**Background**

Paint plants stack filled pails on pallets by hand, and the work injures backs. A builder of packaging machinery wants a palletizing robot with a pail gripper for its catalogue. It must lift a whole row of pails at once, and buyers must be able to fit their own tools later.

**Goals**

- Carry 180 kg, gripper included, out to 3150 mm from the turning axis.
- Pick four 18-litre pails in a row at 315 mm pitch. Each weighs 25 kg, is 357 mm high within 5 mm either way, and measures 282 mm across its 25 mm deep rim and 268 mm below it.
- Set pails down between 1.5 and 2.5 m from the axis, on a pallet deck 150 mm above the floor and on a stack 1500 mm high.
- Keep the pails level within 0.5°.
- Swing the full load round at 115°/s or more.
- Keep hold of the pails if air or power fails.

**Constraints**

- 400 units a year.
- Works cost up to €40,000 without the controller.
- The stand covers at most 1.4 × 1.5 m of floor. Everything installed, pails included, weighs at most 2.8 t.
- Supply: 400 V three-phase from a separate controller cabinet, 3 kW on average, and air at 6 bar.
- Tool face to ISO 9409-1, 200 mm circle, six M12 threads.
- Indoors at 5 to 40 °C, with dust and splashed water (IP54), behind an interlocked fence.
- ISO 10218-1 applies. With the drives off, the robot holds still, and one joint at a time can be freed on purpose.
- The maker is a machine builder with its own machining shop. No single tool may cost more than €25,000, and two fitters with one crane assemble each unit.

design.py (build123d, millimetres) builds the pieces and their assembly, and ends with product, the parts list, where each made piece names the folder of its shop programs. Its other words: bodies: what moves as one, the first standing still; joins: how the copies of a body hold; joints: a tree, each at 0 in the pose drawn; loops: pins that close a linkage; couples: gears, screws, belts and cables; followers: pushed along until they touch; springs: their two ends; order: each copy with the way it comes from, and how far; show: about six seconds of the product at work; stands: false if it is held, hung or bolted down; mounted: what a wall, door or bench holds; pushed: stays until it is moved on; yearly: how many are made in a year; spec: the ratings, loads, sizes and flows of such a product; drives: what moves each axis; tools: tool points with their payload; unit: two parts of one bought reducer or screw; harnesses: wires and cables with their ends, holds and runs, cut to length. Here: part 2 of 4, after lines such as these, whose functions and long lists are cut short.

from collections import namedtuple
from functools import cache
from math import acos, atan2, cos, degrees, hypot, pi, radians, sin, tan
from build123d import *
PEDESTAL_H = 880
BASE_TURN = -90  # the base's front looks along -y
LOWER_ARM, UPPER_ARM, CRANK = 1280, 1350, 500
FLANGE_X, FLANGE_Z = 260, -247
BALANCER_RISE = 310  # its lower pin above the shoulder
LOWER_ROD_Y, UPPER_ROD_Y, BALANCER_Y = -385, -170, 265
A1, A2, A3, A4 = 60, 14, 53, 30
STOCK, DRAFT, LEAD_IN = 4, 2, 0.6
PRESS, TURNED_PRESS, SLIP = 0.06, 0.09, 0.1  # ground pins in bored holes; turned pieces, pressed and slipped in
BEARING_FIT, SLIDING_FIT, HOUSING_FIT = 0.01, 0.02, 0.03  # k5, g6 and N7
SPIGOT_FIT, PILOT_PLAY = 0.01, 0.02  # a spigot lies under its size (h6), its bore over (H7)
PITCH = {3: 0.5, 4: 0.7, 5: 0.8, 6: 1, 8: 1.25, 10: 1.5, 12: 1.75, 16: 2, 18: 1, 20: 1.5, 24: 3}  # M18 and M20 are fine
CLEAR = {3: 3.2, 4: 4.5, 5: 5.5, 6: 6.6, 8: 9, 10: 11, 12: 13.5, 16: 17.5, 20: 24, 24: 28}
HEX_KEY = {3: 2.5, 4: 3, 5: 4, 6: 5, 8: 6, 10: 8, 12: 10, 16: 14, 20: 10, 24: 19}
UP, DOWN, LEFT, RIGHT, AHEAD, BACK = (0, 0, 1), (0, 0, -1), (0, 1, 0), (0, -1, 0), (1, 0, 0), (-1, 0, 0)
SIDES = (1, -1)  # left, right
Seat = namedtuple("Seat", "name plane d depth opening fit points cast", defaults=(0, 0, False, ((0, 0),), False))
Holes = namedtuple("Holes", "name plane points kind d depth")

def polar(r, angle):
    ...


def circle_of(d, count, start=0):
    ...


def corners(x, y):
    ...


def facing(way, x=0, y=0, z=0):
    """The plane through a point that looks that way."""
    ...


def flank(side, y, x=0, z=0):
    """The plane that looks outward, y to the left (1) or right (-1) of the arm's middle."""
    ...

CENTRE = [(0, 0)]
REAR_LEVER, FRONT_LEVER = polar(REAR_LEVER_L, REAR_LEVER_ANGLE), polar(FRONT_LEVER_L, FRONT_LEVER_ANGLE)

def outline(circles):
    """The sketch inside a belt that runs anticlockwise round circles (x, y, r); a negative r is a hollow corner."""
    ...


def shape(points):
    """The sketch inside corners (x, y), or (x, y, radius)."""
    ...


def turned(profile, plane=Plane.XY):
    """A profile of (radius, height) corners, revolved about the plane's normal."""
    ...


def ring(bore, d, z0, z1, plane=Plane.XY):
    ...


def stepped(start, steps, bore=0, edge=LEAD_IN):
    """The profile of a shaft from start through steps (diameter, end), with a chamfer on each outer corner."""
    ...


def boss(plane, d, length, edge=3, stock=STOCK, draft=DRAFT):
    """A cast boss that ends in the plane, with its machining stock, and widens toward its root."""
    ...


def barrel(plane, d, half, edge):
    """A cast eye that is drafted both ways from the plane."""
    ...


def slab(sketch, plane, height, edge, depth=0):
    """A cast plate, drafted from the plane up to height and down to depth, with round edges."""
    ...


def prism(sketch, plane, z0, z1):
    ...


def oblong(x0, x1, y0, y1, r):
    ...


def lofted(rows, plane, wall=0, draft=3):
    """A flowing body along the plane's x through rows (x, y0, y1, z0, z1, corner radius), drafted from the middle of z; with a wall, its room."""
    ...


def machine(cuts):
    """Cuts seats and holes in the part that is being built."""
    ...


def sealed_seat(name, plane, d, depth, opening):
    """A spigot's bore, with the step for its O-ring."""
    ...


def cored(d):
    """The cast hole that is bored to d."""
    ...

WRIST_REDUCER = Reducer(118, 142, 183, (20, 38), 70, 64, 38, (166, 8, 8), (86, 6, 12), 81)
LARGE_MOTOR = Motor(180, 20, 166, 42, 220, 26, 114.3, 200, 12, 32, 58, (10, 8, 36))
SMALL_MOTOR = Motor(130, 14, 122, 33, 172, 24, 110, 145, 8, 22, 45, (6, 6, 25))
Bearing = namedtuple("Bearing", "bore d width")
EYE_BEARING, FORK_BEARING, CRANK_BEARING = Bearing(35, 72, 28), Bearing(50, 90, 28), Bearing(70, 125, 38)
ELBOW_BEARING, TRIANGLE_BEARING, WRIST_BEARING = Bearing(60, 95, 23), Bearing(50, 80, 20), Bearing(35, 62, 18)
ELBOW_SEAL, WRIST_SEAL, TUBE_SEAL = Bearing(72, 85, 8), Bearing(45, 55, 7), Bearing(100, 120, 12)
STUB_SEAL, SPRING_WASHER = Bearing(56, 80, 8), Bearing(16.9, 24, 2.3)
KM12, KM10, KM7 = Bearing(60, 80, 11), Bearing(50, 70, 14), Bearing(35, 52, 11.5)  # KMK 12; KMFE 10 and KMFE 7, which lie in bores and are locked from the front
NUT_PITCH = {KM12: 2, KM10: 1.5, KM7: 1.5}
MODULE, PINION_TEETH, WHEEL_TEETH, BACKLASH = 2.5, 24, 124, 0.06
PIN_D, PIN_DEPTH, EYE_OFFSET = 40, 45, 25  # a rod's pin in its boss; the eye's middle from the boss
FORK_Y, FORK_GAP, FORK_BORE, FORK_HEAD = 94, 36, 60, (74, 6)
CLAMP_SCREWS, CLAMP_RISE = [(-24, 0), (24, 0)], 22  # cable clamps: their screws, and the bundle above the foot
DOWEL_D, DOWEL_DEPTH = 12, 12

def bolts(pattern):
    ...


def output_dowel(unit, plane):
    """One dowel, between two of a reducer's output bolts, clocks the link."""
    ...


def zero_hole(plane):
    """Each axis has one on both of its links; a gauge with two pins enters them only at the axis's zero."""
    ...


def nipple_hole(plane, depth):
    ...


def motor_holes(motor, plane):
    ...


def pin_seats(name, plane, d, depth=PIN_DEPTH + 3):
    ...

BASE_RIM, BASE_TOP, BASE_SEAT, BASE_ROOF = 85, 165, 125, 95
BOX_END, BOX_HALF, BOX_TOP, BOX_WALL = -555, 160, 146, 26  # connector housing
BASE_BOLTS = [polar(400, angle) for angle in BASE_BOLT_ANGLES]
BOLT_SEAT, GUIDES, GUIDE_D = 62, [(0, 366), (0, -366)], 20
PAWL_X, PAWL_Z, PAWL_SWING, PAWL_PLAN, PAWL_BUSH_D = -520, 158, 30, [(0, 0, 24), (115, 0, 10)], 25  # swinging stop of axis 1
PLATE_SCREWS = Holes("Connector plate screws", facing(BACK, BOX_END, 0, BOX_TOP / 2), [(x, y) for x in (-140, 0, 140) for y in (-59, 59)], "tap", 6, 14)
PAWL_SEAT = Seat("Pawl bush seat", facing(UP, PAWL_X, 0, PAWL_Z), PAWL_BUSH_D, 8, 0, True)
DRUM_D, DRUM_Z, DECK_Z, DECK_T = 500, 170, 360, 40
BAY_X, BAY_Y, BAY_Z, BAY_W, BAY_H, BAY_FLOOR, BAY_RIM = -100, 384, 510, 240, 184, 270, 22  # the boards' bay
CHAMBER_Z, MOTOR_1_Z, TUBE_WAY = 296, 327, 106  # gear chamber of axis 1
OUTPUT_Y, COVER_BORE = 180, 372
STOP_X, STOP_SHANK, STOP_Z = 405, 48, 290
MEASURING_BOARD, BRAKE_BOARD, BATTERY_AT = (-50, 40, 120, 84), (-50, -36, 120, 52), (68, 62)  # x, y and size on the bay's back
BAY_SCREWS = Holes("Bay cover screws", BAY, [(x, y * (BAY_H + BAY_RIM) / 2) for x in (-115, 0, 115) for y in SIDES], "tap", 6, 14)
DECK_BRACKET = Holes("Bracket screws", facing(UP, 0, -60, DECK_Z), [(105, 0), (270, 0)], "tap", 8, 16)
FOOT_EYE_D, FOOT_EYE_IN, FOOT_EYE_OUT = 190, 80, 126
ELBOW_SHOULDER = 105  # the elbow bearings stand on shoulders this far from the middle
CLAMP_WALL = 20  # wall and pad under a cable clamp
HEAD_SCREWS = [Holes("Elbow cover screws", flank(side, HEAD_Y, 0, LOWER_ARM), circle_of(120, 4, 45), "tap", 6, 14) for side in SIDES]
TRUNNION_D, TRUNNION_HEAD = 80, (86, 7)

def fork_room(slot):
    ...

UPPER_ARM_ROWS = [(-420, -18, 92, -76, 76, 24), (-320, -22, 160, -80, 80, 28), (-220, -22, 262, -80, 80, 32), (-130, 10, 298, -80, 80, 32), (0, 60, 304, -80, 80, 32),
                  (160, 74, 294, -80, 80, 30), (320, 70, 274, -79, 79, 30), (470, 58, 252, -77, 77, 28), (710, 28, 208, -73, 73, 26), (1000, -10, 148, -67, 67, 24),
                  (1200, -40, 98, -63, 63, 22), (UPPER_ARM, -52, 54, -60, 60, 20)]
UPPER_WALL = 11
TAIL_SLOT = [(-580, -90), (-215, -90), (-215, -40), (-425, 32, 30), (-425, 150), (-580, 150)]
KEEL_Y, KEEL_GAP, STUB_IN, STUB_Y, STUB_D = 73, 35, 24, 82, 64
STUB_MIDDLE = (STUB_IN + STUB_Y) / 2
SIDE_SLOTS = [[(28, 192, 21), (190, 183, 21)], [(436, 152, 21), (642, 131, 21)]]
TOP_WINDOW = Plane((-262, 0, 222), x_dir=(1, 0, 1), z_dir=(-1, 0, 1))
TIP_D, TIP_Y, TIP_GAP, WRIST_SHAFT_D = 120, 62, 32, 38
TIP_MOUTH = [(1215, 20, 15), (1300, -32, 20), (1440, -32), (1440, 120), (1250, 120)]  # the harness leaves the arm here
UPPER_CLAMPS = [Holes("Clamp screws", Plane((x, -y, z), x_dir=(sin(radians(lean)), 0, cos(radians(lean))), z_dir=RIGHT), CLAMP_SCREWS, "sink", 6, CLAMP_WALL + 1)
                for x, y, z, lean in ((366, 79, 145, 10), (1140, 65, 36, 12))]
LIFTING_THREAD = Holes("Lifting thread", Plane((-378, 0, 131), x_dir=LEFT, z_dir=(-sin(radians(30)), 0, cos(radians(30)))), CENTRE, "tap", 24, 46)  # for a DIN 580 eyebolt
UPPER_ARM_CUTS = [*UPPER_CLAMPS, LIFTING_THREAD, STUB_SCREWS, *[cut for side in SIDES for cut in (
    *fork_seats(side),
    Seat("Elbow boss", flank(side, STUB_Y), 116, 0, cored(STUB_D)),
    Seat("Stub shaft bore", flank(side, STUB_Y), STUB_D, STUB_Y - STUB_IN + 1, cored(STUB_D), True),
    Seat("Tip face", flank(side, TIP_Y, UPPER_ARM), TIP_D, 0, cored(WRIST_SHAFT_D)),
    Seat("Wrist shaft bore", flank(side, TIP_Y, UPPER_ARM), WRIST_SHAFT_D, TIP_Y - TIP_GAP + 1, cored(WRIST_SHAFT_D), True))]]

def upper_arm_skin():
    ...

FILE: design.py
@cache
def upper_arm_room():
    with BuildPart() as part:
        add(lofted(UPPER_ARM_ROWS, Plane.XZ, UPPER_WALL))
        add(prism(shape([(-405, 40), (-250, -16), (-200, -16), (-110, 88), (110, 88), (1280, -90), (1280, 320), (-405, 320)]), Plane.XZ, -90, 90), mode=Mode.INTERSECT)
        add(prism(oblong(-170, 215, -100, 130, 30), Plane.XZ, -KEEL_GAP, KEEL_GAP))
        add([boss(facing((0, -side, 0), y=side * STUB_IN), 108, 20, stock=0) for side in SIDES], mode=Mode.SUBTRACT)
        add(ring(0, 48, 8 - LIFTING_THREAD.depth, 0, LIFTING_THREAD.plane), mode=Mode.SUBTRACT)
        add(prism(shape(TIP_MOUTH), Plane.XZ, -TIP_GAP, TIP_GAP))
        for slot in SIDE_SLOTS:
            add(prism(outline(slot), Plane.XZ, -90, 90))
        with BuildSketch(TOP_WINDOW):
            Ellipse(66, 38)
        extrude(amount=35, both=True)
        add(ring(0, cored(STUB_D), -STUB_Y - 10, STUB_Y + 10, flank(1, 0)))
        add(ring(0, cored(WRIST_SHAFT_D), -TIP_Y - 10, TIP_Y + 10, flank(1, 0, UPPER_ARM)))
        for clamp in UPPER_CLAMPS:
            add(prism(oblong(-38, 38, -16, 16, 8), clamp.plane, -CLAMP_WALL, 0), mode=Mode.SUBTRACT)
    return part.part


def make_upper_arm():
    with BuildPart() as part:
        add(upper_arm_skin())
        add([upper_arm_room(), fork_room(TAIL_SLOT)], mode=Mode.SUBTRACT)
        machine(UPPER_ARM_CUTS)
    return part.part


# ---------------------------------------------------------------- elbow triangle: a plate with a rim on its back
TRIANGLE = [(0, 22, 84), (*FRONT_LEVER, 44), (70, 190, 90), (-230, 600, -392), (*REAR_LEVER, 41), (-165, 50, 80)]
TRIANGLE_FACE, TRIANGLE_BACK, TRIANGLE_WEB, TRIANGLE_RIM, FRONT_BOSS = 296, 240, 20, 32, 306
TRIANGLE_WINDOW = Plane((-56, -TRIANGLE_FACE, 172), x_dir=(cos(radians(12)), 0, sin(radians(12))), z_dir=RIGHT)
HUB_IN, HUB_OUT, HUB_END_D, HUB_BORE = 214, 380, 110, 70
TRIANGLE_SHOULDERS = (245, 335)
REAR_PIN = flank(-1, -LOWER_ROD_Y - EYE_OFFSET, *REAR_LEVER)
FRONT_PIN = facing(LEFT, FRONT_LEVER[0], UPPER_ROD_Y - EYE_OFFSET, FRONT_LEVER[1])
TRIANGLE_CUTS = [
    Seat("Hub back", facing(LEFT, y=-HUB_IN), 140, 0, HUB_BORE),
    Seat("Inner bearing seat", facing(LEFT, y=-HUB_IN), TRIANGLE_BEARING.d - HOUSING_FIT, TRIANGLE_SHOULDERS[0] - HUB_IN, HUB_BORE, True),
    *pin_seats("Front pin", FRONT_PIN, 84),
    Seat("Hub end", flank(-1, HUB_OUT), 124, 0, HUB_BORE),
    Seat("Outer bearing seat", flank(-1, HUB_OUT), TRIANGLE_BEARING.d - HOUSING_FIT, HUB_OUT - TRIANGLE_SHOULDERS[1], HUB_BORE, True),
    *pin_seats("Rear pin", REAR_PIN, 84),
    Seat("Press-out recess", flank(-1, FRONT_BOSS, *FRONT_LEVER), 44, 8),
    Holes("Press-out hole", flank(-1, FRONT_BOSS - 8, *FRONT_LEVER), CENTRE, "drill", 14, 56)]


@cache
def triangle_skin():
    back, thick = Plane.XZ.offset(TRIANGLE_BACK), TRIANGLE_FACE - TRIANGLE_BACK
    with BuildPart() as part:
        add(slab(outline(TRIANGLE), back, thick, 14))
        add(slab(outline([(x, z, r - TRIANGLE_RIM) for x, z, r in TRIANGLE]), back, thick - TRIANGLE_WEB, 8), mode=Mode.SUBTRACT)
        add(turned([(0, HUB_IN - STOCK), (60, HUB_IN - STOCK, 3), (68, TRIANGLE_BACK), (66, TRIANGLE_FACE + 6, 8), (59, TRIANGLE_FACE + 14, 12),
                    (HUB_END_D / 2, HUB_OUT + STOCK), (0, HUB_OUT + STOCK)], flank(-1, 0)))
        add(turned([(0, 0), (36, 0), (32, -REAR_PIN.origin.Y - TRIANGLE_BACK + STOCK, 3), (0, -REAR_PIN.origin.Y - TRIANGLE_BACK + STOCK)], flank(-1, TRIANGLE_BACK, *REAR_LEVER)))
        add(turned([(0, -FRONT_PIN.origin.Y - TRIANGLE_BACK - STOCK), (34, -FRONT_PIN.origin.Y - TRIANGLE_BACK - STOCK, 3), (38, 0), (35, thick - 12), (0, thick - 12)], flank(-1, TRIANGLE_BACK, *FRONT_LEVER)))
        add(boss(flank(-1, FRONT_BOSS, *FRONT_LEVER), 78, 25, 5, stock=0))
    return part.part


def triangle_rooms():
    return [ring(0, HUB_BORE, HUB_IN - 10, HUB_OUT + 10, flank(-1, 0)), prism(oblong(-56, 56, -21, 21, 12), TRIANGLE_WINDOW, -TRIANGLE_WEB - 6, 6)]


def make_triangle():
    with BuildPart() as part:
        add(triangle_skin())
        add(triangle_rooms(), mode=Mode.SUBTRACT)
        machine(TRIANGLE_CUTS)
    return part.part


# ---------------------------------------------------------------- wrist housing: a drum between two walls; the right one rises to a horn
WRIST_D, WRIST_BOTTOM, WRIST_TOP, WRIST_CHAMBER = 232, -205, -115, -138
WALL_IN, WALL_OUT, WRIST_EAR_IN, WRIST_EAR_Y, WRIST_EAR_D, WRIST_SHOULDER = 98, 138, 67, 152, 90, 114
WALL_FOOT = [(0, 0, 44), (165, -118, 50), (305, -152, 28)]
WRIST_WALLS = {-1: [*WALL_FOOT, (*FRONT_LEVER, 48), (118, 30, -42)], 1: [*WALL_FOOT, (295, -118, 24), (170, -10, -70)]}
WRIST_FLOOR = [(78, -88, 6), (140, -158, 30), (290, -170, 10), (290, -124, 10), (150, -124, 20), (92, -76, 6)]
HORN_DIMPLE = [(215, -95, 18), (305, -105, 18), (335, 175, 14), (205, 0, 18)]
OUTPUT_4_Z = -215
WRIST_PIN = flank(-1, -UPPER_ROD_Y - EYE_OFFSET, *FRONT_LEVER)
WRIST_CASE = Holes("Reducer bolts", facing(DOWN, FLANGE_X, 0, OUTPUT_4_Z + WRIST_REDUCER.flange[1]), bolts(WRIST_REDUCER.case_bolts), "tap", 8, 20)
WRIST_MOTOR = motor_holes(SMALL_MOTOR, facing(UP, FLANGE_X, 0, WRIST_TOP))
STAY_SCREWS = Holes("Stay screws", facing(DOWN, FLANGE_X - 140, 0, WRIST_BOTTOM), [(0, -22), (0, 22)], "tap", 6, 16)
WRIST_CLAMP = Holes("Clamp screws", facing(UP, 160, 106, -72).rotated((0, 0, 120)), CLAMP_SCREWS, "tap", 6, 16)
WRIST_PLUGS = Holes("Oil plugs", facing(AHEAD, FLANGE_X + WRIST_D / 2 + 3, 0, -143.5), [(-16, 0), (16, 0)], "tap", 10, 56)  # filler and vent; the drain is in the carrier
WRIST_DRAINS = Holes("Drain holes", facing(UP, 112, 0, -80), [(0, -62), (0, 62)], "drill", 20, 70)
WRIST_CUTS = [
    Seat("Drum face", facing(DOWN, FLANGE_X, 0, WRIST_BOTTOM), 330, 0, cored(188)),
    Seat("Reducer recess", facing(DOWN, FLANGE_X, 0, WRIST_BOTTOM), 188, WRIST_CASE.plane.origin.Z - WRIST_BOTTOM, cored(WRIST_REDUCER.body), cast=True),
    *sealed_seat("Reducer seat", WRIST_CASE.plane, WRIST_REDUCER.body, WRIST_CHAMBER - WRIST_CASE.plane.origin.Z, cored(SMALL_MOTOR.spigot)), WRIST_CASE, STAY_SCREWS,
    Seat("Motor pad", WRIST_MOTOR.plane, 168, 0, cored(SMALL_MOTOR.spigot)),
    *sealed_seat("Motor seat", WRIST_MOTOR.plane, SMALL_MOTOR.spigot, WRIST_TOP - WRIST_CHAMBER + 1, cored(SMALL_MOTOR.spigot)), WRIST_MOTOR,
    *[cut for side in SIDES for cut in (
        Seat("Ear face", flank(side, WRIST_EAR_Y), WRIST_EAR_D + 10, 0, cored(WRIST_SEAL.d)),
        Seat("Bearing seat", flank(side, WRIST_EAR_Y), WRIST_BEARING.d - HOUSING_FIT, WRIST_EAR_Y - WRIST_SHOULDER, cored(WRIST_SEAL.d), True),
        Seat("Seal seat", flank(side, WRIST_SHOULDER), WRIST_SEAL.d, 12, cored(WRIST_SEAL.d), True),
        Seat("Shaft way", flank(side, WRIST_SHOULDER - 12), WRIST_SEAL.bore + 5, 8, cored(WRIST_SEAL.d)))],
    *pin_seats("Levelling pin", WRIST_PIN, 96), WRIST_PLUGS, WRIST_CLAMP, WRIST_DRAINS, zero_hole(facing(AHEAD, FLANGE_X + WRIST_D / 2, 0, WRIST_BOTTOM + 14))]


@cache
def wrist_skin():
    thick = WALL_OUT - WALL_IN
    with BuildPart() as part:
        add(turned([(0, WRIST_BOTTOM - STOCK), (WRIST_D / 2, WRIST_BOTTOM - STOCK), (WRIST_D / 2, WRIST_TOP - 4, 12), (84, WRIST_TOP - 3), (82, WRIST_TOP + STOCK), (0, WRIST_TOP + STOCK)], facing(UP, FLANGE_X)))
        add(prism(shape(WRIST_FLOOR), Plane.XZ, -WALL_IN - 12, WALL_IN + 12))
        for side in SIDES:
            add(slab(outline(WRIST_WALLS[side]), Plane.XZ.offset(-side * (WALL_IN + 14)), *((14, 11, thick - 14) if side > 0 else (thick - 14, 11, 14))))
            add(boss(flank(side, WRIST_EAR_Y), WRIST_EAR_D, WRIST_EAR_Y - WRIST_EAR_IN, 5))
        add(slab(outline(HORN_DIMPLE), Plane.XZ.offset(WALL_OUT + 2), 0, 7, 10), mode=Mode.SUBTRACT)
        add(boss(WRIST_PIN, 70, 30))
        add(prism(oblong(-24, 24, -62, 0, 4), Plane(WRIST_CLAMP.plane.origin, x_dir=AHEAD, z_dir=RIGHT), -29, 29))
        add(prism(oblong(-14, 40, -36, 36, 10), STAY_SCREWS.plane, -80, STOCK))
        add(prism(oblong(-32, 32, -15, 15, 10), WRIST_PLUGS.plane, -20, 0))
    return part.part


def wrist_rooms():
    recess, seat, spigot, shelf = cored(188) / 2, cored(WRIST_REDUCER.body) / 2, cored(SMALL_MOTOR.spigot) / 2, WRIST_CASE.plane.origin.Z - STOCK
    return [turned([(0, WRIST_BOTTOM - 10), (recess, WRIST_BOTTOM - 10), (recess, shelf), (seat, shelf), (seat, WRIST_CHAMBER - STOCK), (spigot, WRIST_CHAMBER - STOCK),
                    (spigot, WRIST_TOP + 10), (0, WRIST_TOP + 10)], facing(UP, FLANGE_X)),
            turned(stepped(-WRIST_EAR_Y - 10, [(cored(WRIST_SEAL.d), 18 - WRIST_SHOULDER), (WRIST_SEAL.d, WRIST_SHOULDER - 18), (cored(WRIST_SEAL.d), WRIST_EAR_Y + 10)]), flank(1, 0))]


def make_wrist_housing():
    with BuildPart() as part:
        add(wrist_skin())
        add(wrist_rooms(), mode=Mode.SUBTRACT)
        machine(WRIST_CUTS)
    return part.part


# ---------------------------------------------------------------- pins, shafts and caps of the pivots
EYE_D, EYE_HALF, EYE_NECK, EYE_SPIGOT, EYE_SHOULDER = 94, 20, 95, 14, 64
ROD_TUBE, PULL_TUBE, BARREL_TUBE, GUIDE_TUBE = (34.925, 4.76), (69.85, 6.35), (228.6, 6.35), (50.8, 3.175)  # outside, wall
EYE_COLLAR, EYE_CAP_D, EYE_CAP_T = 45, 76, 15
EYE_CUTS = [Seat("Eye back", facing(DOWN, z=-EYE_HALF), EYE_D + 10, 0, EYE_SHOULDER), Seat("Eye face", facing(UP, z=EYE_HALF), EYE_D + 10, 0, EYE_SHOULDER),
            Seat("Bearing seat", facing(UP, z=EYE_HALF), EYE_BEARING.d - HOUSING_FIT, EYE_HALF + EYE_BEARING.width / 2, EYE_SHOULDER, True)]
NUT_Y, STUB_SHAFT, TRIANGLE_NUT_Y = ELBOW_SHOULDER + ELBOW_BEARING.width, STUB_SEAL.bore, TRIANGLE_SHOULDERS[1] + TRIANGLE_BEARING.width
# The left cone of the elbow and the right one of the wrist are clamped on their shoulders; the other's nut has this travel to set the preload.
PRELOAD_GAP, THREAD_L, STUB_PRESS, CAP_PRESS = 2, 14, 0.08, 0.02
ELBOW_ABUTMENT, WRIST_ABUTMENT, CAGE_ROOM = 67, 40, 4  # at the small faces of the 32012 and 32007 cones, inside their cages
STUB_THREADS = [(nut.bore, NUT_PITCH[nut], y + THREAD_L, y - 2) for nut, y in ((KM12, NUT_Y), (KM10, TRIANGLE_NUT_Y))]
STUB_GROOVE = (STUB_D - 8, STUB_D + STUB_PRESS, STUB_MIDDLE - 4, STUB_MIDDLE + 4)  # for the set screw's dog: floor, rim, from, to
BALANCER_NECK = Holes("Stud thread", facing(AHEAD, EYE_NECK - 14), CENTRE, "tap", 20, 26)
BALANCER_NECK_CUTS = [Seat("Neck face", BALANCER_NECK.plane, 66), BALANCER_NECK]
WRIST_NUT_Y = WRIST_SHOULDER + WRIST_BEARING.width
WRIST_SHAFT_END = WRIST_NUT_Y + KM7.width + 3
WRIST_THREADS = [(KM7.bore, NUT_PITCH[KM7], side * WRIST_SHAFT_END, side * (WRIST_NUT_Y - 2)) for side in SIDES]
EYE_CAP_SECTION = stepped(0, [(EYE_COLLAR, 7), (EYE_CAP_D, EYE_CAP_T)], edge=1)
EYE_CAP_SCREW = Holes("Screw", facing(UP, z=EYE_CAP_T), CENTRE, "sink", 12, EYE_CAP_T)
ELBOW_COVER_D, ELBOW_COVER_T = 140, 23
ELBOW_COVER_SCREWS = Holes("Screws", facing(UP, z=ELBOW_COVER_T), HEAD_SCREWS[0].points, "sink", 6, ELBOW_COVER_T + 1)
ELBOW_NIPPLE = nipple_hole(facing(BACK, -ELBOW_COVER_D / 2, 0, 7), 31)
TRIANGLE_CAP_T, WRIST_CAP_T = 10, 8
FORK_PIN_END, FORK_PIN_NOSE = 56, 40


def eye_journal(middle):
    """The last steps of a pin whose eye lies that far out; the bearing slides on, and the cap clamps it."""
    return [(EYE_COLLAR, middle - EYE_BEARING.width / 2), (EYE_BEARING.bore - SLIDING_FIT, middle + EYE_BEARING.width / 2 - 0.5)]


def end_tap(z, m=12, depth=26):
    return Holes("End thread", facing(UP, z=z), CENTRE, "tap", m, depth)


def tube_bore(tube):
    return tube[0] - 2 * tube[1]


def lathe_part(profile, cuts=(), grooves=()):
    section = Plane.XZ * shape(profile)
    with BuildPart() as part:
        revolve(section, Axis.Z)
        for floor, rim, start, end in grooves:
            add(ring(floor, rim + 1, start, end), mode=Mode.SUBTRACT)
        machine(cuts)
    return part.part


def eye_skin(neck):
    """A cast eye with a neck along x."""
    with BuildPart() as part:
        add(barrel(Plane.XY, EYE_D, EYE_HALF + STOCK - 1, 4))
        add(turned([(0, 34), (18, 34), (18, 54), *neck], Plane.YZ))
    return part.part


def rod_eye_skin():
    """Its neck is welded into the rod."""
    r, spigot = ROD_TUBE[0] / 2 + 1, tube_bore(ROD_TUBE) / 2 - 0.5
    return eye_skin([(r, EYE_NECK - 8), (r, EYE_NECK - 1.5), (spigot + 0.5, EYE_NECK), (spigot, EYE_NECK + EYE_SPIGOT, 3), (0, EYE_NECK + EYE_SPIGOT + 3)])


def balancer_eye_skin():
    """Its neck is screwed on a stud, once the barrel is shut."""
    end = BALANCER_NECK.plane.origin.X + STOCK
    return eye_skin([(27, end - 12), (27, end - 2), (0, end)])


def eye(skin, cuts):
    with BuildPart() as part:
        add(skin)
        Hole(EYE_SHOULDER / 2)
        machine(cuts)
    return part.part


def make_rod_eye():
    return eye(rod_eye_skin(), EYE_CUTS)


def make_balancer_eye():
    return eye(balancer_eye_skin(), EYE_CUTS + BALANCER_NECK_CUTS)


def round_tube(tube, start, end, cuts=()):
    with BuildPart() as part:
        with BuildSketch(Plane.XY.offset(start)):
            Circle(tube[0] / 2)
            Circle(tube_bore(tube) / 2, mode=Mode.SUBTRACT)
        extrude(amount=end - start)
        machine(cuts)
    return part.part


def make_lower_rod():
    return round_tube(ROD_TUBE, EYE_NECK, LOWER_ARM - EYE_NECK)


def make_upper_rod():
    return round_tube(ROD_TUBE, EYE_NECK, UPPER_ARM - EYE_NECK)


def make_eye_pin():
    steps = [(PIN_D + PRESS, 0), *eye_journal(EYE_OFFSET)]
    return lathe_part(stepped(-PIN_DEPTH, steps), [end_tap(steps[-1][1])])


def make_eye_cap():
    return lathe_part(EYE_CAP_SECTION, [EYE_CAP_SCREW])


def make_fork_pin():
    steps = [(FORK_HEAD[0], FORK_HEAD[1] - FORK_Y), (FORK_BORE + PRESS, -FORK_BEARING.width / 2), (FORK_BEARING.bore + BEARING_FIT, FORK_BEARING.width / 2 - 1), (FORK_PIN_NOSE - SLIP, FORK_PIN_END)]
    return lathe_part(stepped(-FORK_Y, steps), [end_tap(FORK_PIN_END)])


def make_fork_sleeve():
    """Closes the fork from the right, and clamps the bearing's inner ring on the pin."""
    start = FORK_BEARING.width / 2
    return lathe_part(stepped(start, [(FORK_BORE - SLIP, FORK_Y - FORK_HEAD[1]), (FORK_HEAD[0], FORK_Y)]), [
        Seat("Pin seat", facing(DOWN, z=start), FORK_PIN_NOSE, FORK_PIN_END + 2 - start, 0, True), Seat("Screw head", facing(UP, z=FORK_Y), 20, 13),
        Holes("Screw", facing(UP, z=FORK_Y), CENTRE, "drill", CLEAR[12], FORK_Y - start)])


def stub_root(gap):
    return [(STUB_D + STUB_PRESS, STUB_Y), (ELBOW_SEAL.bore, ELBOW_SHOULDER - CAGE_ROOM), (ELBOW_ABUTMENT, ELBOW_SHOULDER - gap),
            (ELBOW_BEARING.bore + BEARING_FIT, NUT_Y - 2), (KM12.bore, NUT_Y + THREAD_L)]


def make_left_stub_shaft():
    """The balancer's 15.5 kN press the edges of its seat with 50 MPa, which the fit's 85 MPa keep shut."""
    steps = [*stub_root(0), (STUB_SHAFT, BALANCER_Y - EYE_OFFSET), *eye_journal(BALANCER_Y)]
    return lathe_part(stepped(STUB_IN, steps), [end_tap(steps[-1][1])], [STUB_GROOVE])


def make_right_stub_shaft():
    """The triangle's cones slide on, as in a wheel hub."""
    return lathe_part(stepped(STUB_IN, [*stub_root(PRELOAD_GAP), (STUB_SHAFT, TRIANGLE_SHOULDERS[0] - TRIANGLE_BEARING.width),
                                        (TRIANGLE_BEARING.bore - SLIDING_FIT, TRIANGLE_NUT_Y - 2), (KM10.bore, TRIANGLE_NUT_Y + THREAD_L)]), grooves=[STUB_GROOVE])


def make_trunnion():
    """Joins crank and lower arm to one axle on both reducers; the bearing floats along it."""
    return lathe_part(stepped(FOOT_EYE_OUT - CRANK_BEARING.width - 2, [(CRANK_BEARING.bore - SLIDING_FIT, FOOT_EYE_OUT + 2), (TRUNNION_D + PRESS, OUTPUT_Y - TRUNNION_HEAD[1]),
                                                                     (TRUNNION_HEAD[0], OUTPUT_Y - 1)]))


def make_elbow_cover():
    r, spigot, seat, way_through, top = ELBOW_COVER_D / 2, ELBOW_BEARING.d / 2 - SLIP, STUB_SEAL.d / 2, STUB_SHAFT / 2 + 3, ELBOW_COVER_T
    return lathe_part([(43, -3), (spigot, -3), (spigot, 0), (r, 0), (r, top - 2), (r - 2, top), (seat + LEAD_IN, top), (seat, top - LEAD_IN), (seat, top - STUB_SEAL.width),
                       (way_through, top - STUB_SEAL.width), (way_through, 12), (43, 12)], [ELBOW_COVER_SCREWS, ELBOW_NIPPLE])


def cap_nipple(height):
    return nipple_hole(facing(UP, z=height), height + 6)


def hub_cap_blank(bearing, d, height, holes=()):
    """A cap that is tapped into a bearing's seat, over the lock nut; a screw in its nipple's thread jacks it off the shaft's end."""
    return lathe_part(stepped(-9, [(bearing.d + CAP_PRESS, 0), (d, height)], edge=1), [Seat("Nut room", facing(DOWN, z=-9), bearing.d - 8, 6), *holes])


TRIANGLE_CAP, WRIST_CAP = (TRIANGLE_BEARING, HUB_END_D, TRIANGLE_CAP_T), (WRIST_BEARING, WRIST_EAR_D - 4, WRIST_CAP_T)


def make_triangle_cap():
    return hub_cap_blank(*TRIANGLE_CAP, [cap_nipple(TRIANGLE_CAP_T)])


def make_wrist_cap():
    return hub_cap_blank(*WRIST_CAP, [cap_nipple(WRIST_CAP_T)])


def make_wrist_shaft():
    """Slides in from the left up to its collar; the right nut clamps cone."""
    journal, end = WRIST_BEARING.bore + BEARING_FIT, WRIST_SHAFT_END
    return lathe_part(stepped(-end, [(KM7.bore, 2 - WRIST_NUT_Y), (journal, 2 - TIP_Y), (WRIST_SHAFT_D - SLIDING_FIT, TIP_Y), (WRIST_SEAL.bore, WRIST_SHOULDER - CAGE_ROOM),
                                     (WRIST_ABUTMENT, WRIST_SHOULDER - PRELOAD_GAP), (journal, WRIST_NUT_Y - 2), (KM7.bore, end)]))


def make_wrist_sleeve():
    return lathe_part(stepped(TIP_Y, [(WRIST_SEAL.bore, WRIST_SHOULDER - CAGE_ROOM), (WRIST_ABUTMENT, WRIST_SHOULDER)], WRIST_BEARING.bore + SLIP, edge=0.3))


# ---------------------------------------------------------------- balancer: z runs from the elbow down to the frame's ear
BALANCER_SHORT = LOWER_ARM - BALANCER_RISE
BARREL_TOP, BARREL_END, HEAD_T, END_T, END_LIP = EYE_NECK + 10, 836, 32, 40, 5
PISTON_Z, PISTON_T, PISTON_NOSE, ROD_SOCKET, GUIDE_END = 134, 18, 34, 26, 520  # with the lower arm upright
GUIDE_BUSH, ROD_WIPER, BUSH_D, BUSH_FLANGE = Bearing(50, 60, 30), Bearing(69.6, 80, 7), 80, (120, 20)
PULL_ROD_D, GUIDE_TUBE_D, TUBE_PLAY = ROD_WIPER.bore, GUIDE_BUSH.bore - SLIP, 0.2  # both are ground and hard chromed
# The springs are wound right and left, ground square, shot peened and preset. Each stands on a spigot at both ends, 7 mm from the other
Spring = namedtuple("Spring", "d wire coils recess hand")
SPRINGS = {"Outer spring": Spring(208, 20, 10, 8, "right"), "Inner spring": Spring(154, 16, 15, 0, "left")}
OUTER_SPIGOT, INNER_SPIGOT = (tube_bore(spring) - 2 for spring in SPRINGS.values())
SPRING_RECESS = SPRINGS["Outer spring"].recess
SPRING_FREE = 700  # without the recesses; together 41 N/mm: 2.3 kN with the lower arm upright, 15.5 kN at 85 degrees
ELBOW_FROM_EAR = (LOWER_ARM * sin(radians(A2)), LOWER_ARM * cos(radians(A2)) - BALANCER_RISE)
STROKE = hypot(*ELBOW_FROM_EAR) - BALANCER_SHORT
SPRING_L = BARREL_END - END_T - PISTON_Z - PISTON_T - STROKE
BARREL_CUTS = [Holes("Vent", facing(BACK, -BARREL_TUBE[0] / 2, 0, BARREL_END - 60), CENTRE, "drill", 5, 9)]
# Two M10 screws in these holes push the piston back and free the eyes, so that the balancer can be changed
HEAD_JACKS = Holes("Jacking threads", facing(DOWN, z=EYE_NECK), circle_of(160, 2), "tap", 10, HEAD_T + 4)
BUSH_Z, BUSH_TOP = BARREL_END + END_LIP, BARREL_END + END_LIP + BUSH_FLANGE[1]
BUSH_SCREWS = Holes("Bush screws", facing(UP, z=BUSH_TOP), circle_of(102, 4, 45), "drill", CLEAR[6], BUSH_FLANGE[1] + 1)
BUSH_NIPPLE = nipple_hole(facing(LEFT, 0, BUSH_FLANGE[0] / 2, BUSH_Z + 7), 26)
END_CUTS = [Holes("Bush screws", facing(UP, z=BUSH_Z), BUSH_SCREWS.points, "tap", 6, 14)]
STUD_SHOULDER, STUD_COLLAR = BALANCER_NECK.plane.origin.X, 66
STUD_GROOVE = (17.6, BALANCER_NECK.d, STUD_SHOULDER - 4, STUD_SHOULDER)
STUD_THREAD = (BALANCER_NECK.d, PITCH[BALANCER_NECK.d], STUD_SHOULDER - 24, STUD_SHOULDER - 3)
STUD_HOLE = Holes("Spanner hole", facing(AHEAD, STUD_COLLAR / 2, 0, STUD_SHOULDER + 6), CENTRE, "drill", 6, 8)


def make_balancer_barrel():
    return round_tube(BARREL_TUBE, BARREL_TOP, BARREL_END, BARREL_CUTS)


def balancer_head_blank(holes=()):
    return lathe_part(stepped(EYE_NECK, [(BARREL_TUBE[0] - 4, BARREL_TOP), (tube_bore(BARREL_TUBE) - 1, EYE_NECK + HEAD_T)], GUIDE_TUBE_D + TUBE_PLAY, 1),
                      [Seat("Eye socket", facing(DOWN, z=EYE_NECK), tube_bore(PULL_TUBE), EYE_SPIGOT + 2), *holes])


def make_balancer_head():
    return balancer_head_blank([HEAD_JACKS])


def make_balancer_end():
    """Its lip stands back from the barrel's edge for a 3 mm fillet, which bears the springs' 15.5 kN with 11 MPa."""
    seat = BARREL_END - END_T
    return lathe_part(stepped(seat - 14, [(INNER_SPIGOT, seat), (OUTER_SPIGOT, seat + SPRING_RECESS), (tube_bore(BARREL_TUBE) - 1, BARREL_END), (BARREL_TUBE[0] - 6, BUSH_Z)], BUSH_D, 1), END_CUTS)


def make_rod_bush():
    """Screwed on from outside; a grease chamber lies behind its wiper."""
    chamber = facing(UP, z=BUSH_TOP - ROD_WIPER.width)
    return lathe_part(stepped(BARREL_END - END_T, [(BUSH_D - SLIP, BUSH_Z), (BUSH_FLANGE[0], BUSH_TOP)], PULL_ROD_D + TUBE_PLAY),
                      [Seat("Wiper seat", BUSH_SCREWS.plane, ROD_WIPER.d, ROD_WIPER.width, 0, True), Seat("Grease chamber", chamber, 75, 11), BUSH_SCREWS, BUSH_NIPPLE])


def make_piston():
    seat = PISTON_Z + PISTON_T
    return lathe_part(stepped(PISTON_Z, [(tube_bore(BARREL_TUBE) - 4, seat - SPRING_RECESS), (OUTER_SPIGOT, seat), (INNER_SPIGOT, seat + PISTON_NOSE)], GUIDE_BUSH.d - HOUSING_FIT, 1),
                      [Seat("Rod socket", facing(UP, z=seat + PISTON_NOSE), PULL_ROD_D + TUBE_PLAY, ROD_SOCKET)])


def ground_tube(tube, d):
    return d, (d - tube_bore(tube)) / 2


def make_guide_tube():
    return round_tube(ground_tube(GUIDE_TUBE, GUIDE_TUBE_D), EYE_NECK + EYE_SPIGOT + 2, GUIDE_END)


def make_pull_rod():
    return round_tube(ground_tube(PULL_TUBE, PULL_ROD_D), PISTON_Z + PISTON_T + PISTON_NOSE - ROD_SOCKET, BALANCER_SHORT - EYE_NECK)


def make_eye_stud():
    steps = [(BALANCER_NECK.d, STUD_SHOULDER), (STUD_COLLAR, EYE_NECK), (tube_bore(PULL_TUBE) - 2 * TUBE_PLAY, EYE_NECK + EYE_SPIGOT)]
    return lathe_part(stepped(STUD_THREAD[2], steps), [STUD_HOLE], [STUD_GROOVE])


def coil_spring(name):
    return round_tube(SPRINGS[name][:2], 0, SPRING_L + 2 * SPRINGS[name].recess)


def make_outer_spring():
    return coil_spring("Outer spring")


def make_inner_spring():
    return coil_spring("Inner spring")


# ---------------------------------------------------------------- axis 1: gears, cable tube and stop
WHEEL_Z, WHEEL_T, WHEEL_BORE, SLEEVE_D, INPUT_NECK = 270, 22, 126, 176, 128
PINION_Z, PINION_T, PINION_BORE = MOTOR_1_Z - LARGE_MOTOR.reach + 1, 42, LARGE_MOTOR.shaft - 0.04
WHEEL_SCREWS = Holes("Screws", facing(UP, z=WHEEL_T), circle_of(152, 6), "sink", 8, WHEEL_T + 1)
TUBE_SEAL_Z, STOP_LENGTH, STOP_D, PAWL_T = DECK_Z - 32, STOP_Z - PAWL_Z - 4, 54.5, 31.75
STOP_END, STOP_WASHER, STOP_SLEEVE = DECK_Z - STOP_Z - 2, Bearing(17.5, 56, 5), (69.85, 7.94)  # the sleeve is polyurethane tube, stretched on
STOP_TAP, PAWL_BUSH_L, PAWL_PLAY, GEAR_EDGE = end_tap(STOP_END, 16, 34), 40, 1.4, 0.3
PAWL_BORE = Holes("Pivot bore", facing(UP, z=PAWL_T), CENTRE, "ream", PAWL_BUSH_D, PAWL_T + 2)
PAWL_SCREW = Holes("Screw", facing(UP, z=PAWL_BUSH_L), CENTRE, "drill", CLEAR[12], PAWL_BUSH_L + PAWL_SEAT.depth + 1)


def teeth(count):
    """An involute wheel, with a tooth on x."""
    pitch, involute = MODULE * count / 2, lambda a: tan(a) - a
    base, root = pitch * cos(radians(20)), pitch - 1.25 * MODULE
    half = lambda r: degrees((pi * MODULE / 2 - BACKLASH) / (2 * pitch) + involute(radians(20)) - involute(acos(min(base / r, 1))))
    radii = [root, max(base, root + 1), pitch, pitch + MODULE / 2, pitch + MODULE][::1 if base > root else 2]
    return shape([polar(r, 360 * k / count + way * half(r)) for k in range(count) for way in (-1, 1) for r in radii[::-way]])


def keyway(motor):
    """The room of a motor's key in a hub, DIN 6885."""
    return shape([(0, -motor.key[0] / 2), (keyway_top(motor), -motor.key[0] / 2), (keyway_top(motor), motor.key[0] / 2), (0, motor.key[0] / 2)])


def keyway_top(motor):
    return motor.shaft / 2 + 0.4 * motor.key[1] + 0.3


def gear_blank(count, width, bore):
    return lathe_part(stepped(0, [(MODULE * (count + 2), width)], bore, GEAR_EDGE))


def gear(count, width, bore):
    with BuildPart() as part:
        extrude(teeth(count), width, dir=UP)
        add(turned([(0, 0), (bore / 2 + GEAR_EDGE, 0), (bore / 2, GEAR_EDGE), (bore / 2, width - GEAR_EDGE), (bore / 2 + GEAR_EDGE, width), (0, width)]), mode=Mode.SUBTRACT)
    return part.part


def make_pinion():
    with BuildPart() as part:
        add(gear(PINION_TEETH, PINION_T, PINION_BORE))
        extrude(keyway(LARGE_MOTOR), PINION_T, dir=UP, mode=Mode.SUBTRACT)
    return part.part


def make_centre_gear():
    with BuildPart() as part:
        add(gear(WHEEL_TEETH, WHEEL_T, WHEEL_BORE))
        machine([WHEEL_SCREWS])
    return part.part


def make_cable_tube():
    return lathe_part(stepped(BASE_SEAT - 24, [(TUBE_SEAL.bore + TURNED_PRESS, BASE_SEAT + 2), (TUBE_SEAL.bore, TUBE_SEAL_Z + 17)], 88.9, 1.5))

def make_stop_pin():
    """Bears the drive's peak with 200 MPa. In a crash it bends at 57 kN and so spares the castings; it is then changed."""
    return lathe_part(stepped(-STOP_LENGTH, [(STOP_D, 0), (STOP_SHANK - SLIP, STOP_END)]), [STOP_TAP])


def make_stop_sleeve():
    return round_tube(STOP_SLEEVE, -STOP_LENGTH, -1)


def make_stop_pawl():
    with BuildPart() as part:
        extrude(outline(PAWL_PLAN), PAWL_T, dir=UP)
        machine([PAWL_BORE])
    return part.part


def make_pawl_bush():
    return lathe_part(stepped(-PAWL_SEAT.depth, [(PAWL_BUSH_D - SLIP, PAWL_T + PAWL_PLAY), (44, PAWL_BUSH_L)]), [PAWL_SCREW])


# ---------------------------------------------------------------- motor covers and tool flange
TOOL_D, TOOL_T, TOOL_PILOT, TOOL_BOLTS, TOOL_DOWEL = 240, OUTPUT_4_Z - FLANGE_Z, 125, circle_of(200, 6, 30), [polar(100, 60)]  # ISO 9409-1-200-6-M12
TOOL_SEAT = WRIST_REDUCER.output + 2 * PILOT_PLAY
TOOL_SECTION = [(15, 8), (TOOL_PILOT / 2, 8), (TOOL_PILOT / 2, LEAD_IN), (TOOL_PILOT / 2 + LEAD_IN, 0), (TOOL_D / 2 - 2, 0), (TOOL_D / 2, 2), (TOOL_D / 2, TOOL_T + 2), (TOOL_D / 2 - 3, TOOL_T + 5),
                (TOOL_SEAT / 2 + LEAD_IN, TOOL_T + 5), (TOOL_SEAT / 2, TOOL_T + 5 - LEAD_IN), (TOOL_SEAT / 2, TOOL_T), (15, TOOL_T)]
TOOL_OUTPUT = Holes("Output bolts", facing(DOWN, z=21), bolts(WRIST_REDUCER.output_bolts), "drill", CLEAR[12], 12)
TOOL_CUTS = [Seat("Bolt recesses", facing(DOWN, z=8), 20, 13, points=TOOL_OUTPUT.points), TOOL_OUTPUT,
             Holes("Tool bolts", facing(DOWN), TOOL_BOLTS, "tap", 12, 24), Holes("Dowel hole", facing(DOWN), TOOL_DOWEL, "ream", DOWEL_D, 14)]
TOOL_MARKS = [output_dowel(WRIST_REDUCER, facing(UP, z=TOOL_T)), zero_hole(facing(AHEAD, TOOL_D / 2, 0, TOOL_T / 2))]


def octagon(width, bevel, r=5):
    a, b = width / 2, width / 2 - bevel
    return shape([(x, y, r) for x, y in ((a, b), (b, a), (-b, a), (-a, b), (-a, -b), (-b, -a), (b, -a), (a, -b))])


def lid_points(motor):
    return corners(motor.width / 2 - 10, motor.width / 2 - motor.bevel - 4)


def lid_cuts(motor):
    return [Seat("Rim", facing(DOWN), motor.width * 1.2, 0, motor.width - 50), Holes("Screws", facing(UP, z=motor.cover), lid_points(motor), "sink", 5, motor.cover + 1)]


def lid_skin(motor):
    return slab(octagon(motor.width, motor.bevel, 8), facing(UP, z=-2), motor.cover + 2, 4)


def lid_room(motor):
    with BuildPart() as part:
        add(slab(octagon(motor.width - 12, motor.bevel - 3, 8), facing(UP, z=-4), motor.cover - 2, 3))
        add([prism(panel(16, 11, 5), facing(UP, 1.05 * x, y), -6, motor.cover) for x, y in lid_points(motor)], mode=Mode.SUBTRACT)
    return part.part


def motor_lid(motor):
    with BuildPart() as part:
        add(lid_skin(motor))
        add(lid_room(motor), mode=Mode.SUBTRACT)
        machine(lid_cuts(motor))
    return part.part


def make_large_motor_cover():
    return motor_lid(LARGE_MOTOR)


def make_small_motor_cover():
    return motor_lid(SMALL_MOTOR)


def lid_gasket(motor):
    window = octagon(motor.width - 12, motor.bevel - 3, 8) - [Pos(1.05 * x, y) * panel(16, 11, 5) for x, y in lid_points(motor)]
    return plate(octagon(motor.width, motor.bevel, 8) - window, GASKET, [(lid_points(motor), CLEAR[5])])


def make_large_motor_gasket():
    return lid_gasket(LARGE_MOTOR)


def make_small_motor_gasket():
    return lid_gasket(SMALL_MOTOR)


def make_tool_flange():
    return lathe_part(TOOL_SECTION, TOOL_CUTS + TOOL_MARKS)


# ---------------------------------------------------------------- covers, boards and cable holders
SHEET, PANEL_T, BRACKET_T, GASKET, BOARD_T, POST_H = 3.04, 4.76, 6.35, 1.5, 1.6, 10
PANEL_SOCKETS = {"power": (-72, 0), "signal": (10, 0), "user": (54, 0), "air": (88, 20), "oil": (110, -22)}
PANEL_BORES = {"signal": 25, "user": 16, "air": 16, "oil": 16}
POWER_CUTOUT, POWER_SCREWS = (82, 35), corners(51.5, 16)  # heavy-duty housing, size 16B
BUTTONS, BUTTON_D = [*((40 * k - 96, -66) for k in range(4)), (96, -66)], 16  # brake release 1 to 4, and the enabling button
TRUNK_D, ARM_BUNDLE_D, CLAMP_BORE, CLAMP_T = 23, 17, 32, 20  # the liners' bores lie 1 mm under the bundles
STAY_PIN = -178
SERIAL_NETS, BRAKE_NETS = ["+24V", "GND", "RS485_A", "RS485_B"], ["+24V_BRAKE", "RELEASE", "0V_BRAKE"]


def plate(sketch, thickness, holes=()):
    """A flat piece, with holes (points, diameter)."""
    with BuildPart() as part:
        extrude(sketch, thickness, dir=UP)
        for points, d in holes:
            with Locations(*points):
                Hole(d / 2)
    return part.part


def panel(width, height, r):
    return oblong(-width / 2, width / 2, -height / 2, height / 2, r)


def connector_blank():
    face = panel(2 * BOX_HALF - 16, BOX_TOP - 8, 8) - Pos(PANEL_SOCKETS["power"]) * panel(*POWER_CUTOUT, 2)
    return plate(face, PANEL_T, [(PLATE_SCREWS.points, CLEAR[6]), *[([PANEL_SOCKETS[name]], d + 0.4) for name, d in PANEL_BORES.items()]])


def make_connector_plate():
    with BuildPart() as part:
        add(connector_blank())
        machine([POWER_TAPS])
    return part.part


POWER_TAPS = Holes("Socket screws", facing(UP, *PANEL_SOCKETS["power"], PANEL_T), POWER_SCREWS, "tap", 4, PANEL_T + 2)


def make_connector_gasket():
    return plate(panel(2 * BOX_HALF - 16, BOX_TOP - 8, 8) - panel(2 * (BOX_HALF - BOX_WALL), BOX_TOP - 2 * BOX_WALL, 16), GASKET, [(PLATE_SCREWS.points, CLEAR[6])])


def make_bay_cover():
    return plate(panel(BAY_W + 2 * BAY_RIM, BAY_H + 2 * BAY_RIM, 18), SHEET, [(BAY_SCREWS.points, CLEAR[6]), (BUTTONS, BUTTON_D + 0.4)])


def make_bay_gasket():
    return plate(panel(BAY_W + 2 * BAY_RIM, BAY_H + 2 * BAY_RIM, 18) - panel(BAY_W, BAY_H, 12), GASKET, [(BAY_SCREWS.points, CLEAR[6])])


def board(width, height):
    return plate(shape(corners(width / 2, height / 2)), BOARD_T, [(corners(width / 2 - 5, height / 2 - 5), CLEAR[3])])


def resolver_nets(axis):
    """Three twisted pairs; two resolvers share an exciter."""
    return [f"{wave}_{lead}" for wave in (f"EXC{(axis + 1) // 2}", f"SIN{axis}", f"COS{axis}") for lead in "PN"]


def button_nets(k):
    """The enabling button, the fifth, lies in series with each of the others."""
    return ["ENABLED", f"BRAKE{k}" if k < len(BUTTONS) else "FUSED"]


def make_measuring_board():
    return board(*MEASURING_BOARD[2:])


def make_brake_board():
    return board(*BRAKE_BOARD[2:])


def clamp_outline():
    """Half a clamp, on y = 0; two of them close on a split rubber liner."""
    half = CLAMP_SCREWS[1][0] + 8
    with BuildSketch() as sketch:
        add(oblong(-half, half, 0, CLAMP_RISE, 2))
        with Locations((0, CLAMP_RISE)):
            Circle(CLAMP_BORE / 2, mode=Mode.SUBTRACT)
    return sketch.sketch


SADDLE_HOLES = Holes("Screws", facing(LEFT, 0, CLAMP_RISE, CLAMP_T / 2), CLAMP_SCREWS, "drill", CLEAR[6], CLAMP_RISE + 1)
CAP_HOLES = Holes("Screws", SADDLE_HOLES.plane, CLAMP_SCREWS, "tap", 6, CLAMP_RISE + 3)


def make_clamp_saddle():
    return machined_plate(clamp_outline(), CLAMP_T, [SADDLE_HOLES])


def make_clamp_cap():
    return machined_plate(clamp_outline(), CLAMP_T, [CAP_HOLES])


# The bracket holds the trunk high over axis 1, so that half a metre of it lies along the axis. Its x runs forward and its y up from the deck.
BRACKET_X, BRACKET_TOE, BRACKET_R = (80, 292), 54, 9
BRACKET_UPRIGHTS = [(BRACKET_X[1], 236, 10), (246, 286, 10), (222, 286, 10), (222, 110, 25), (130, 110, 25), (130, 246, 10), (BRACKET_X[0], 246, 10)]
BRACKET_CLAMPS = [Holes("Clamp screws", facing(UP, x, y, BRACKET_T).rotated((0, 0, turn)), CLAMP_SCREWS, "drill", CLEAR[6], BRACKET_T + 1) for x, y, turn in ((105, 210, 90), (255, 250, 135))]
BRACKET_FOOT = [(x, -DECK_BRACKET.plane.origin.Y - CLAMP_RISE) for x, _ in DECK_BRACKET.points]


def bracket_outline(start):
    return shape([*((x, start) for x in BRACKET_X), *BRACKET_UPRIGHTS])


def make_cable_bracket():
    top = BRACKET_R + BRACKET_T + 5
    foot = shape([(0, 0, BRACKET_R + BRACKET_T), (top, 0), (top, BRACKET_T), (BRACKET_T, BRACKET_T, BRACKET_R), (BRACKET_T, BRACKET_TOE), (0, BRACKET_TOE)])
    with BuildPart() as part:
        extrude(bracket_outline(top), BRACKET_T, dir=UP)
        add(prism(foot, Plane.YZ, *BRACKET_X))
        machine([*BRACKET_CLAMPS, Holes("Foot", facing(RIGHT), BRACKET_FOOT, "drill", CLEAR[8], BRACKET_T + 1)])
    return part.part


def make_swivel_stay():
    return plate(outline([(STAY_PIN + 140, 0, 22), (0, -22, 12), (0, 22, 12)]), SHEET, [(STAY_SCREWS.points, CLEAR[6]), ([(STAY_PIN + 140, 0)], 10.6)])


# ---------------------------------------------------------------- pedestal
PEDESTAL_W, PEDESTAL_D, TOP_T, FOOT_T, GUSSET_T = 900, 1060, 35, 19.05, 12.7
TUBE, TUBE_WALL, TUBE_R = 152.4, 9.53, 12
LEG_X, LEG_Y, LEG_L = (PEDESTAL_W - TUBE) / 2, (PEDESTAL_D - TUBE) / 2, PEDESTAL_H - TOP_T - FOOT_T
FOOT_W, FOOT_OUT, ANCHOR_PITCH = 350, 150, 135
FOOT_X, FOOT_Y_AT = PEDESTAL_W / 2 + FOOT_OUT - FOOT_W / 2, PEDESTAL_D / 2 + FOOT_OUT - FOOT_W / 2
ANCHORS, JACKS = [(ANCHOR_PITCH, ANCHOR_PITCH), (-ANCHOR_PITCH, ANCHOR_PITCH), (ANCHOR_PITCH, -ANCHOR_PITCH)], [(90, 90)]
GUSSET = [(10, 0), (140, 0), (140, 14), (14, 84), (0, 84), (0, 10)]
FOOT_CUTS = [Holes("Anchor holes", facing(UP, z=FOOT_T), ANCHORS, "drill", 22, FOOT_T + 1), Holes("Levelling thread", facing(UP, z=FOOT_T), JACKS, "tap", 16, FOOT_T + 5)]
TOP_PLANE = facing(UP, z=TOP_T).rotated((0, 0, BASE_TURN))
GUIDE_SHANK, GUIDE_H = (12, 9), 18  # DIN 6321 locating pins, one round and one flattened
TOP_CUTS = [Holes("Base bolts", TOP_PLANE, BASE_BOLTS, "tap", 24, TOP_T + 7), Holes("Guide pin holes", TOP_PLANE, GUIDES, "ream", GUIDE_SHANK[0], GUIDE_SHANK[1] + 3)]
RAIL_VENT = Holes("Vent", facing(RIGHT, y=-TUBE / 2), CENTRE, "drill", 6, TUBE_WALL + 1)
REGULATOR_SCREWS = Holes("Regulator screws", facing(AHEAD, TUBE / 2, -30, -90), [(0, -32), (0, 32)], "tap", 6, TUBE_WALL + 3)


def square_tube(length, cuts):
    with BuildPart() as part:
        with BuildSketch():
            RectangleRounded(TUBE, TUBE, TUBE_R)
            RectangleRounded(TUBE - 2 * TUBE_WALL, TUBE - 2 * TUBE_WALL, TUBE_R - TUBE_WALL, mode=Mode.SUBTRACT)
        extrude(amount=length / 2, both=True)
        machine(cuts)
    return part.part


def make_leg():
    return square_tube(LEG_L, [RAIL_VENT])


def make_short_rail():
    return square_tube(PEDESTAL_W - 2 * TUBE, [RAIL_VENT])


def make_long_rail():
    return square_tube(PEDESTAL_D - 2 * TUBE, [RAIL_VENT])


def make_regulator_rail():
    return square_tube(PEDESTAL_D - 2 * TUBE, [RAIL_VENT, REGULATOR_SCREWS])


def make_top_plate():
    with BuildPart() as part:
        extrude(panel(PEDESTAL_W, PEDESTAL_D, TUBE_R), TOP_T, dir=UP)
        machine(TOP_CUTS)
    return part.part


def make_foot():
    with BuildPart() as part:
        extrude(panel(FOOT_W, FOOT_W, 5), FOOT_T, dir=UP)
        machine(FOOT_CUTS)
    return part.part


def make_gusset():
    return plate(shape(GUSSET), GUSSET_T)


# ---------------------------------------------------------------- gripper: z = 0 is the tool flange's face, y runs along the beam
SWIVEL_H, SWIVEL_D, SWIVEL_RING = 52, 224, 250
ADAPTER, BEAM, PLATE_T, WEB_T = (206, 300), (270, 1250), 15.88, 19.05
ADAPTER_Z, BEAM_Z, WEB_Y, WEB_W = -SWIVEL_H - PLATE_T, -188, 138, 190
WEB_H, WEB_SCREWS = ADAPTER_Z - BEAM_Z - PLATE_T, corners(78, WEB_Y)
HOOD_W, HOOD_L, HOOD_H, HOOD_T, HOOD_R = 190, 470, 92, 1.52, 2
HOOD_Y, HOOD_POSTS, HOOD_HOSE, HOOD_HOSE_D = BEAM[1] / 2 - HOOD_L / 2, corners(76, 175), (-45, 170), 16
PAILS, PAIL_TOP, PAIL_RIM, PAIL_NECK, PAIL_H, RIM_H = [(0, 315 * k) for k in (-1.5, -0.5, 0.5, 1.5)], -306, 282, 268, 350, 18
CYLINDER_X, CYLINDER_Y, CYLINDER, CYLINDER_BORE, CYLINDER_ROD, JAW_X, JAW_STROKE = 84, 315, (74, 162, 78), 63, 20, 143, 25
JAW_FORCE = round(2 * 0.6 * pi / 4 * (CYLINDER_BORE ** 2 - CYLINDER_ROD ** 2), -1)
CYLINDER_SCREWS, JAW_SCREWS, CLAW_SCREWS = corners(22, 62), [(-55, 0), (55, 0)], [(0, -55), (0, 55)]
JAW_T, JAW_L, CLAW_T, CLAW_W, CLAW_REACH = 9.53, 1240, 4.76, 150, 36
JAW_H = BEAM_Z - 4 - PAIL_TOP + RIM_H
JAW_BOLT_H = JAW_H + 4 - CYLINDER[2] / 2
VALVE_Y, VALVE_SCREWS, BOX_SCREWS, SENSOR_AT = 470, [(-30, 40), (30, 40)], [(0, -58), (0, 58)], (0, -580)
BEAM_WINDOW = (64, 170)
# A foam ring presses each lid; it lets the gripper sink 6 mm while the claws close, and takes up 5 mm either way in a pail's height
PAD_D, PAD_BORE, CUSHION_T, CUSHION_Z = 160, 100, 25, PAIL_TOP - 4
PAD_Z = CUSHION_Z + CUSHION_T + CLAW_T
PAD_SECTION = stepped(0, [(60, 14), (40, BEAM_Z - PAD_Z)], edge=1.5)
PAD_TAPS = [end_tap(BEAM_Z - PAD_Z, 8, 24), Holes("Plate screw", facing(DOWN), CENTRE, "tap", 8, 24)]
WEB_CUTS = [Holes("Screws", facing(way, 0, way[1] * WEB_H / 2, WEB_T / 2), [(-78, 0), (78, 0)], "tap", 10, 24) for way in (LEFT, RIGHT)]
JAW_CUTS = [Holes("Claw screws", facing(RIGHT, 0, 0, JAW_T / 2), [(y + v, 0) for _, y in PAILS for _, v in CLAW_SCREWS], "tap", 5, 14)]
ADAPTER_CUTS = [Holes("Tool bolts", facing(UP, z=PLATE_T), TOOL_BOLTS, "drill", CLEAR[12], PLATE_T + 1), Holes("Web screws", facing(UP, z=PLATE_T), WEB_SCREWS, "drill", CLEAR[10], PLATE_T + 1)]


def both_ends(points, y):
    """A pattern that stands at -y, and again half a turn round."""
    return [(way * u, way * (v - y)) for way in SIDES for u, v in points]


BEAM_TOP = facing(UP, z=PLATE_T)
BEAM_CYLINDERS = [(x + u, y + v) for x, y in corners(CYLINDER_X, CYLINDER_Y) for u, v in CYLINDER_SCREWS]
BEAM_CUTS = [Holes("Web screws", BEAM_TOP, WEB_SCREWS, "drill", CLEAR[10], PLATE_T + 1), Holes("Cylinder screws", BEAM_TOP, BEAM_CYLINDERS, "drill", CLEAR[8], PLATE_T + 1),
             Holes("Pad screws", BEAM_TOP, PAILS, "sink", 8, PLATE_T + 1), Holes("Hood posts", BEAM_TOP, both_ends(HOOD_POSTS, HOOD_Y), "tap", 6, PLATE_T + 3),
             Holes("Valve and box screws", BEAM_TOP, both_ends(VALVE_SCREWS, VALVE_Y) + BOX_SCREWS, "tap", 4, 10), Holes("Sensor thread", BEAM_TOP, [SENSOR_AT], "tap", 18, PLATE_T + 3)]


def adapter_outline():
    return panel(*ADAPTER, 10) - Circle(TOOL_PILOT / 2)


def beam_outline():
    return panel(*BEAM, 8) - [Pos(0, way * CYLINDER_Y) * panel(*BEAM_WINDOW, 16) for way in SIDES]


def jaw_outline():
    return oblong(-JAW_L / 2, JAW_L / 2, 0, JAW_H, 6) - [Pos(y, JAW_H / 2 + 6) * panel(160, 58, 20) for _, y in PAILS]


def web_outline():
    return panel(WEB_W, WEB_H, 2) - panel(104, 60, 20)


def machined_plate(sketch, thickness, cuts):
    with BuildPart() as part:
        extrude(sketch, thickness, dir=UP)
        machine(cuts)
    return part.part


def make_adapter_plate():
    return machined_plate(adapter_outline(), PLATE_T, ADAPTER_CUTS)


def make_web():
    return machined_plate(web_outline(), WEB_T, WEB_CUTS)


def make_beam():
    return machined_plate(beam_outline(), PLATE_T, BEAM_CUTS)


JAW_BOLTS = Holes("Cylinder screws", facing(UP, 0, JAW_BOLT_H, JAW_T), [(way * CYLINDER_Y + u, 0) for way in SIDES for u, _ in JAW_SCREWS], "drill", CLEAR[8], JAW_T + 1)


def make_jaw():
    return machined_plate(jaw_outline(), JAW_T, [JAW_BOLTS, *JAW_CUTS])


def make_claw():
    """Reaches under a pail's rim; the pail's axis is the origin."""
    with BuildPart() as part:
        extrude(oblong(JAW_X - CLAW_REACH, JAW_X + JAW_T + 4, -CLAW_W / 2, CLAW_W / 2, 3), CLAW_T, dir=UP)
        Hole(PAIL_NECK / 2 + 0.3)
        fillet(part.edges().filter_by(Axis.Z).group_by(Axis.X)[0], 2)
        with Locations((JAW_X + JAW_T / 2, 0)), Locations(*CLAW_SCREWS):
            Hole(CLEAR[5] / 2)
    return part.part


HOOD_RELIEF = 5


def make_hood():
    """Open toward +y; z = 0 is the underside of its top."""
    w, l, low, out = HOOD_W / 2, HOOD_L / 2, HOOD_T - HOOD_H + 1, HOOD_R + HOOD_T
    channel = shape([(w, low), (w, HOOD_T, out), (-w, HOOD_T, out), (-w, low), (HOOD_T - w, low), (HOOD_T - w, 0, HOOD_R), (w - HOOD_T, 0, HOOD_R), (w - HOOD_T, low)])
    flap = shape([(HOOD_RELIEF - l, 0), (HOOD_RELIEF - l, HOOD_T), (-l, HOOD_T, out), (-l, low), (HOOD_T - l, low), (HOOD_T - l, 0, HOOD_R)])
    with BuildPart() as part:
        add(prism(channel, Plane.XZ, -l, l - HOOD_RELIEF))
        add(prism(flap, Plane.YZ, HOOD_RELIEF - w, w - HOOD_RELIEF))
        with Locations(*HOOD_POSTS):
            Hole(CLEAR[6] / 2)
        with Locations(HOOD_HOSE):
            Hole(HOOD_HOSE_D / 2)
    return part.part


def make_lid_pad():
    return lathe_part(PAD_SECTION, PAD_TAPS)


def make_pad_plate():
    return plate(Circle(PAD_D / 2), CLAW_T, [(CENTRE, CLEAR[8])])


def make_pad_cushion():
    return plate(Circle(PAD_D / 2), CUSHION_T, [(CENTRE, PAD_BORE)])


# ---------------------------------------------------------------- bought parts
def with_socket(profile, m, top, depth):
    with BuildPart() as part:
        add(turned(profile))
        with BuildSketch(Plane.XY.offset(top)):
            RegularPolygon(HEX_KEY[m] / 2, 6, major_radius=False)
        extrude(amount=-depth, mode=Mode.SUBTRACT)
    return part.part
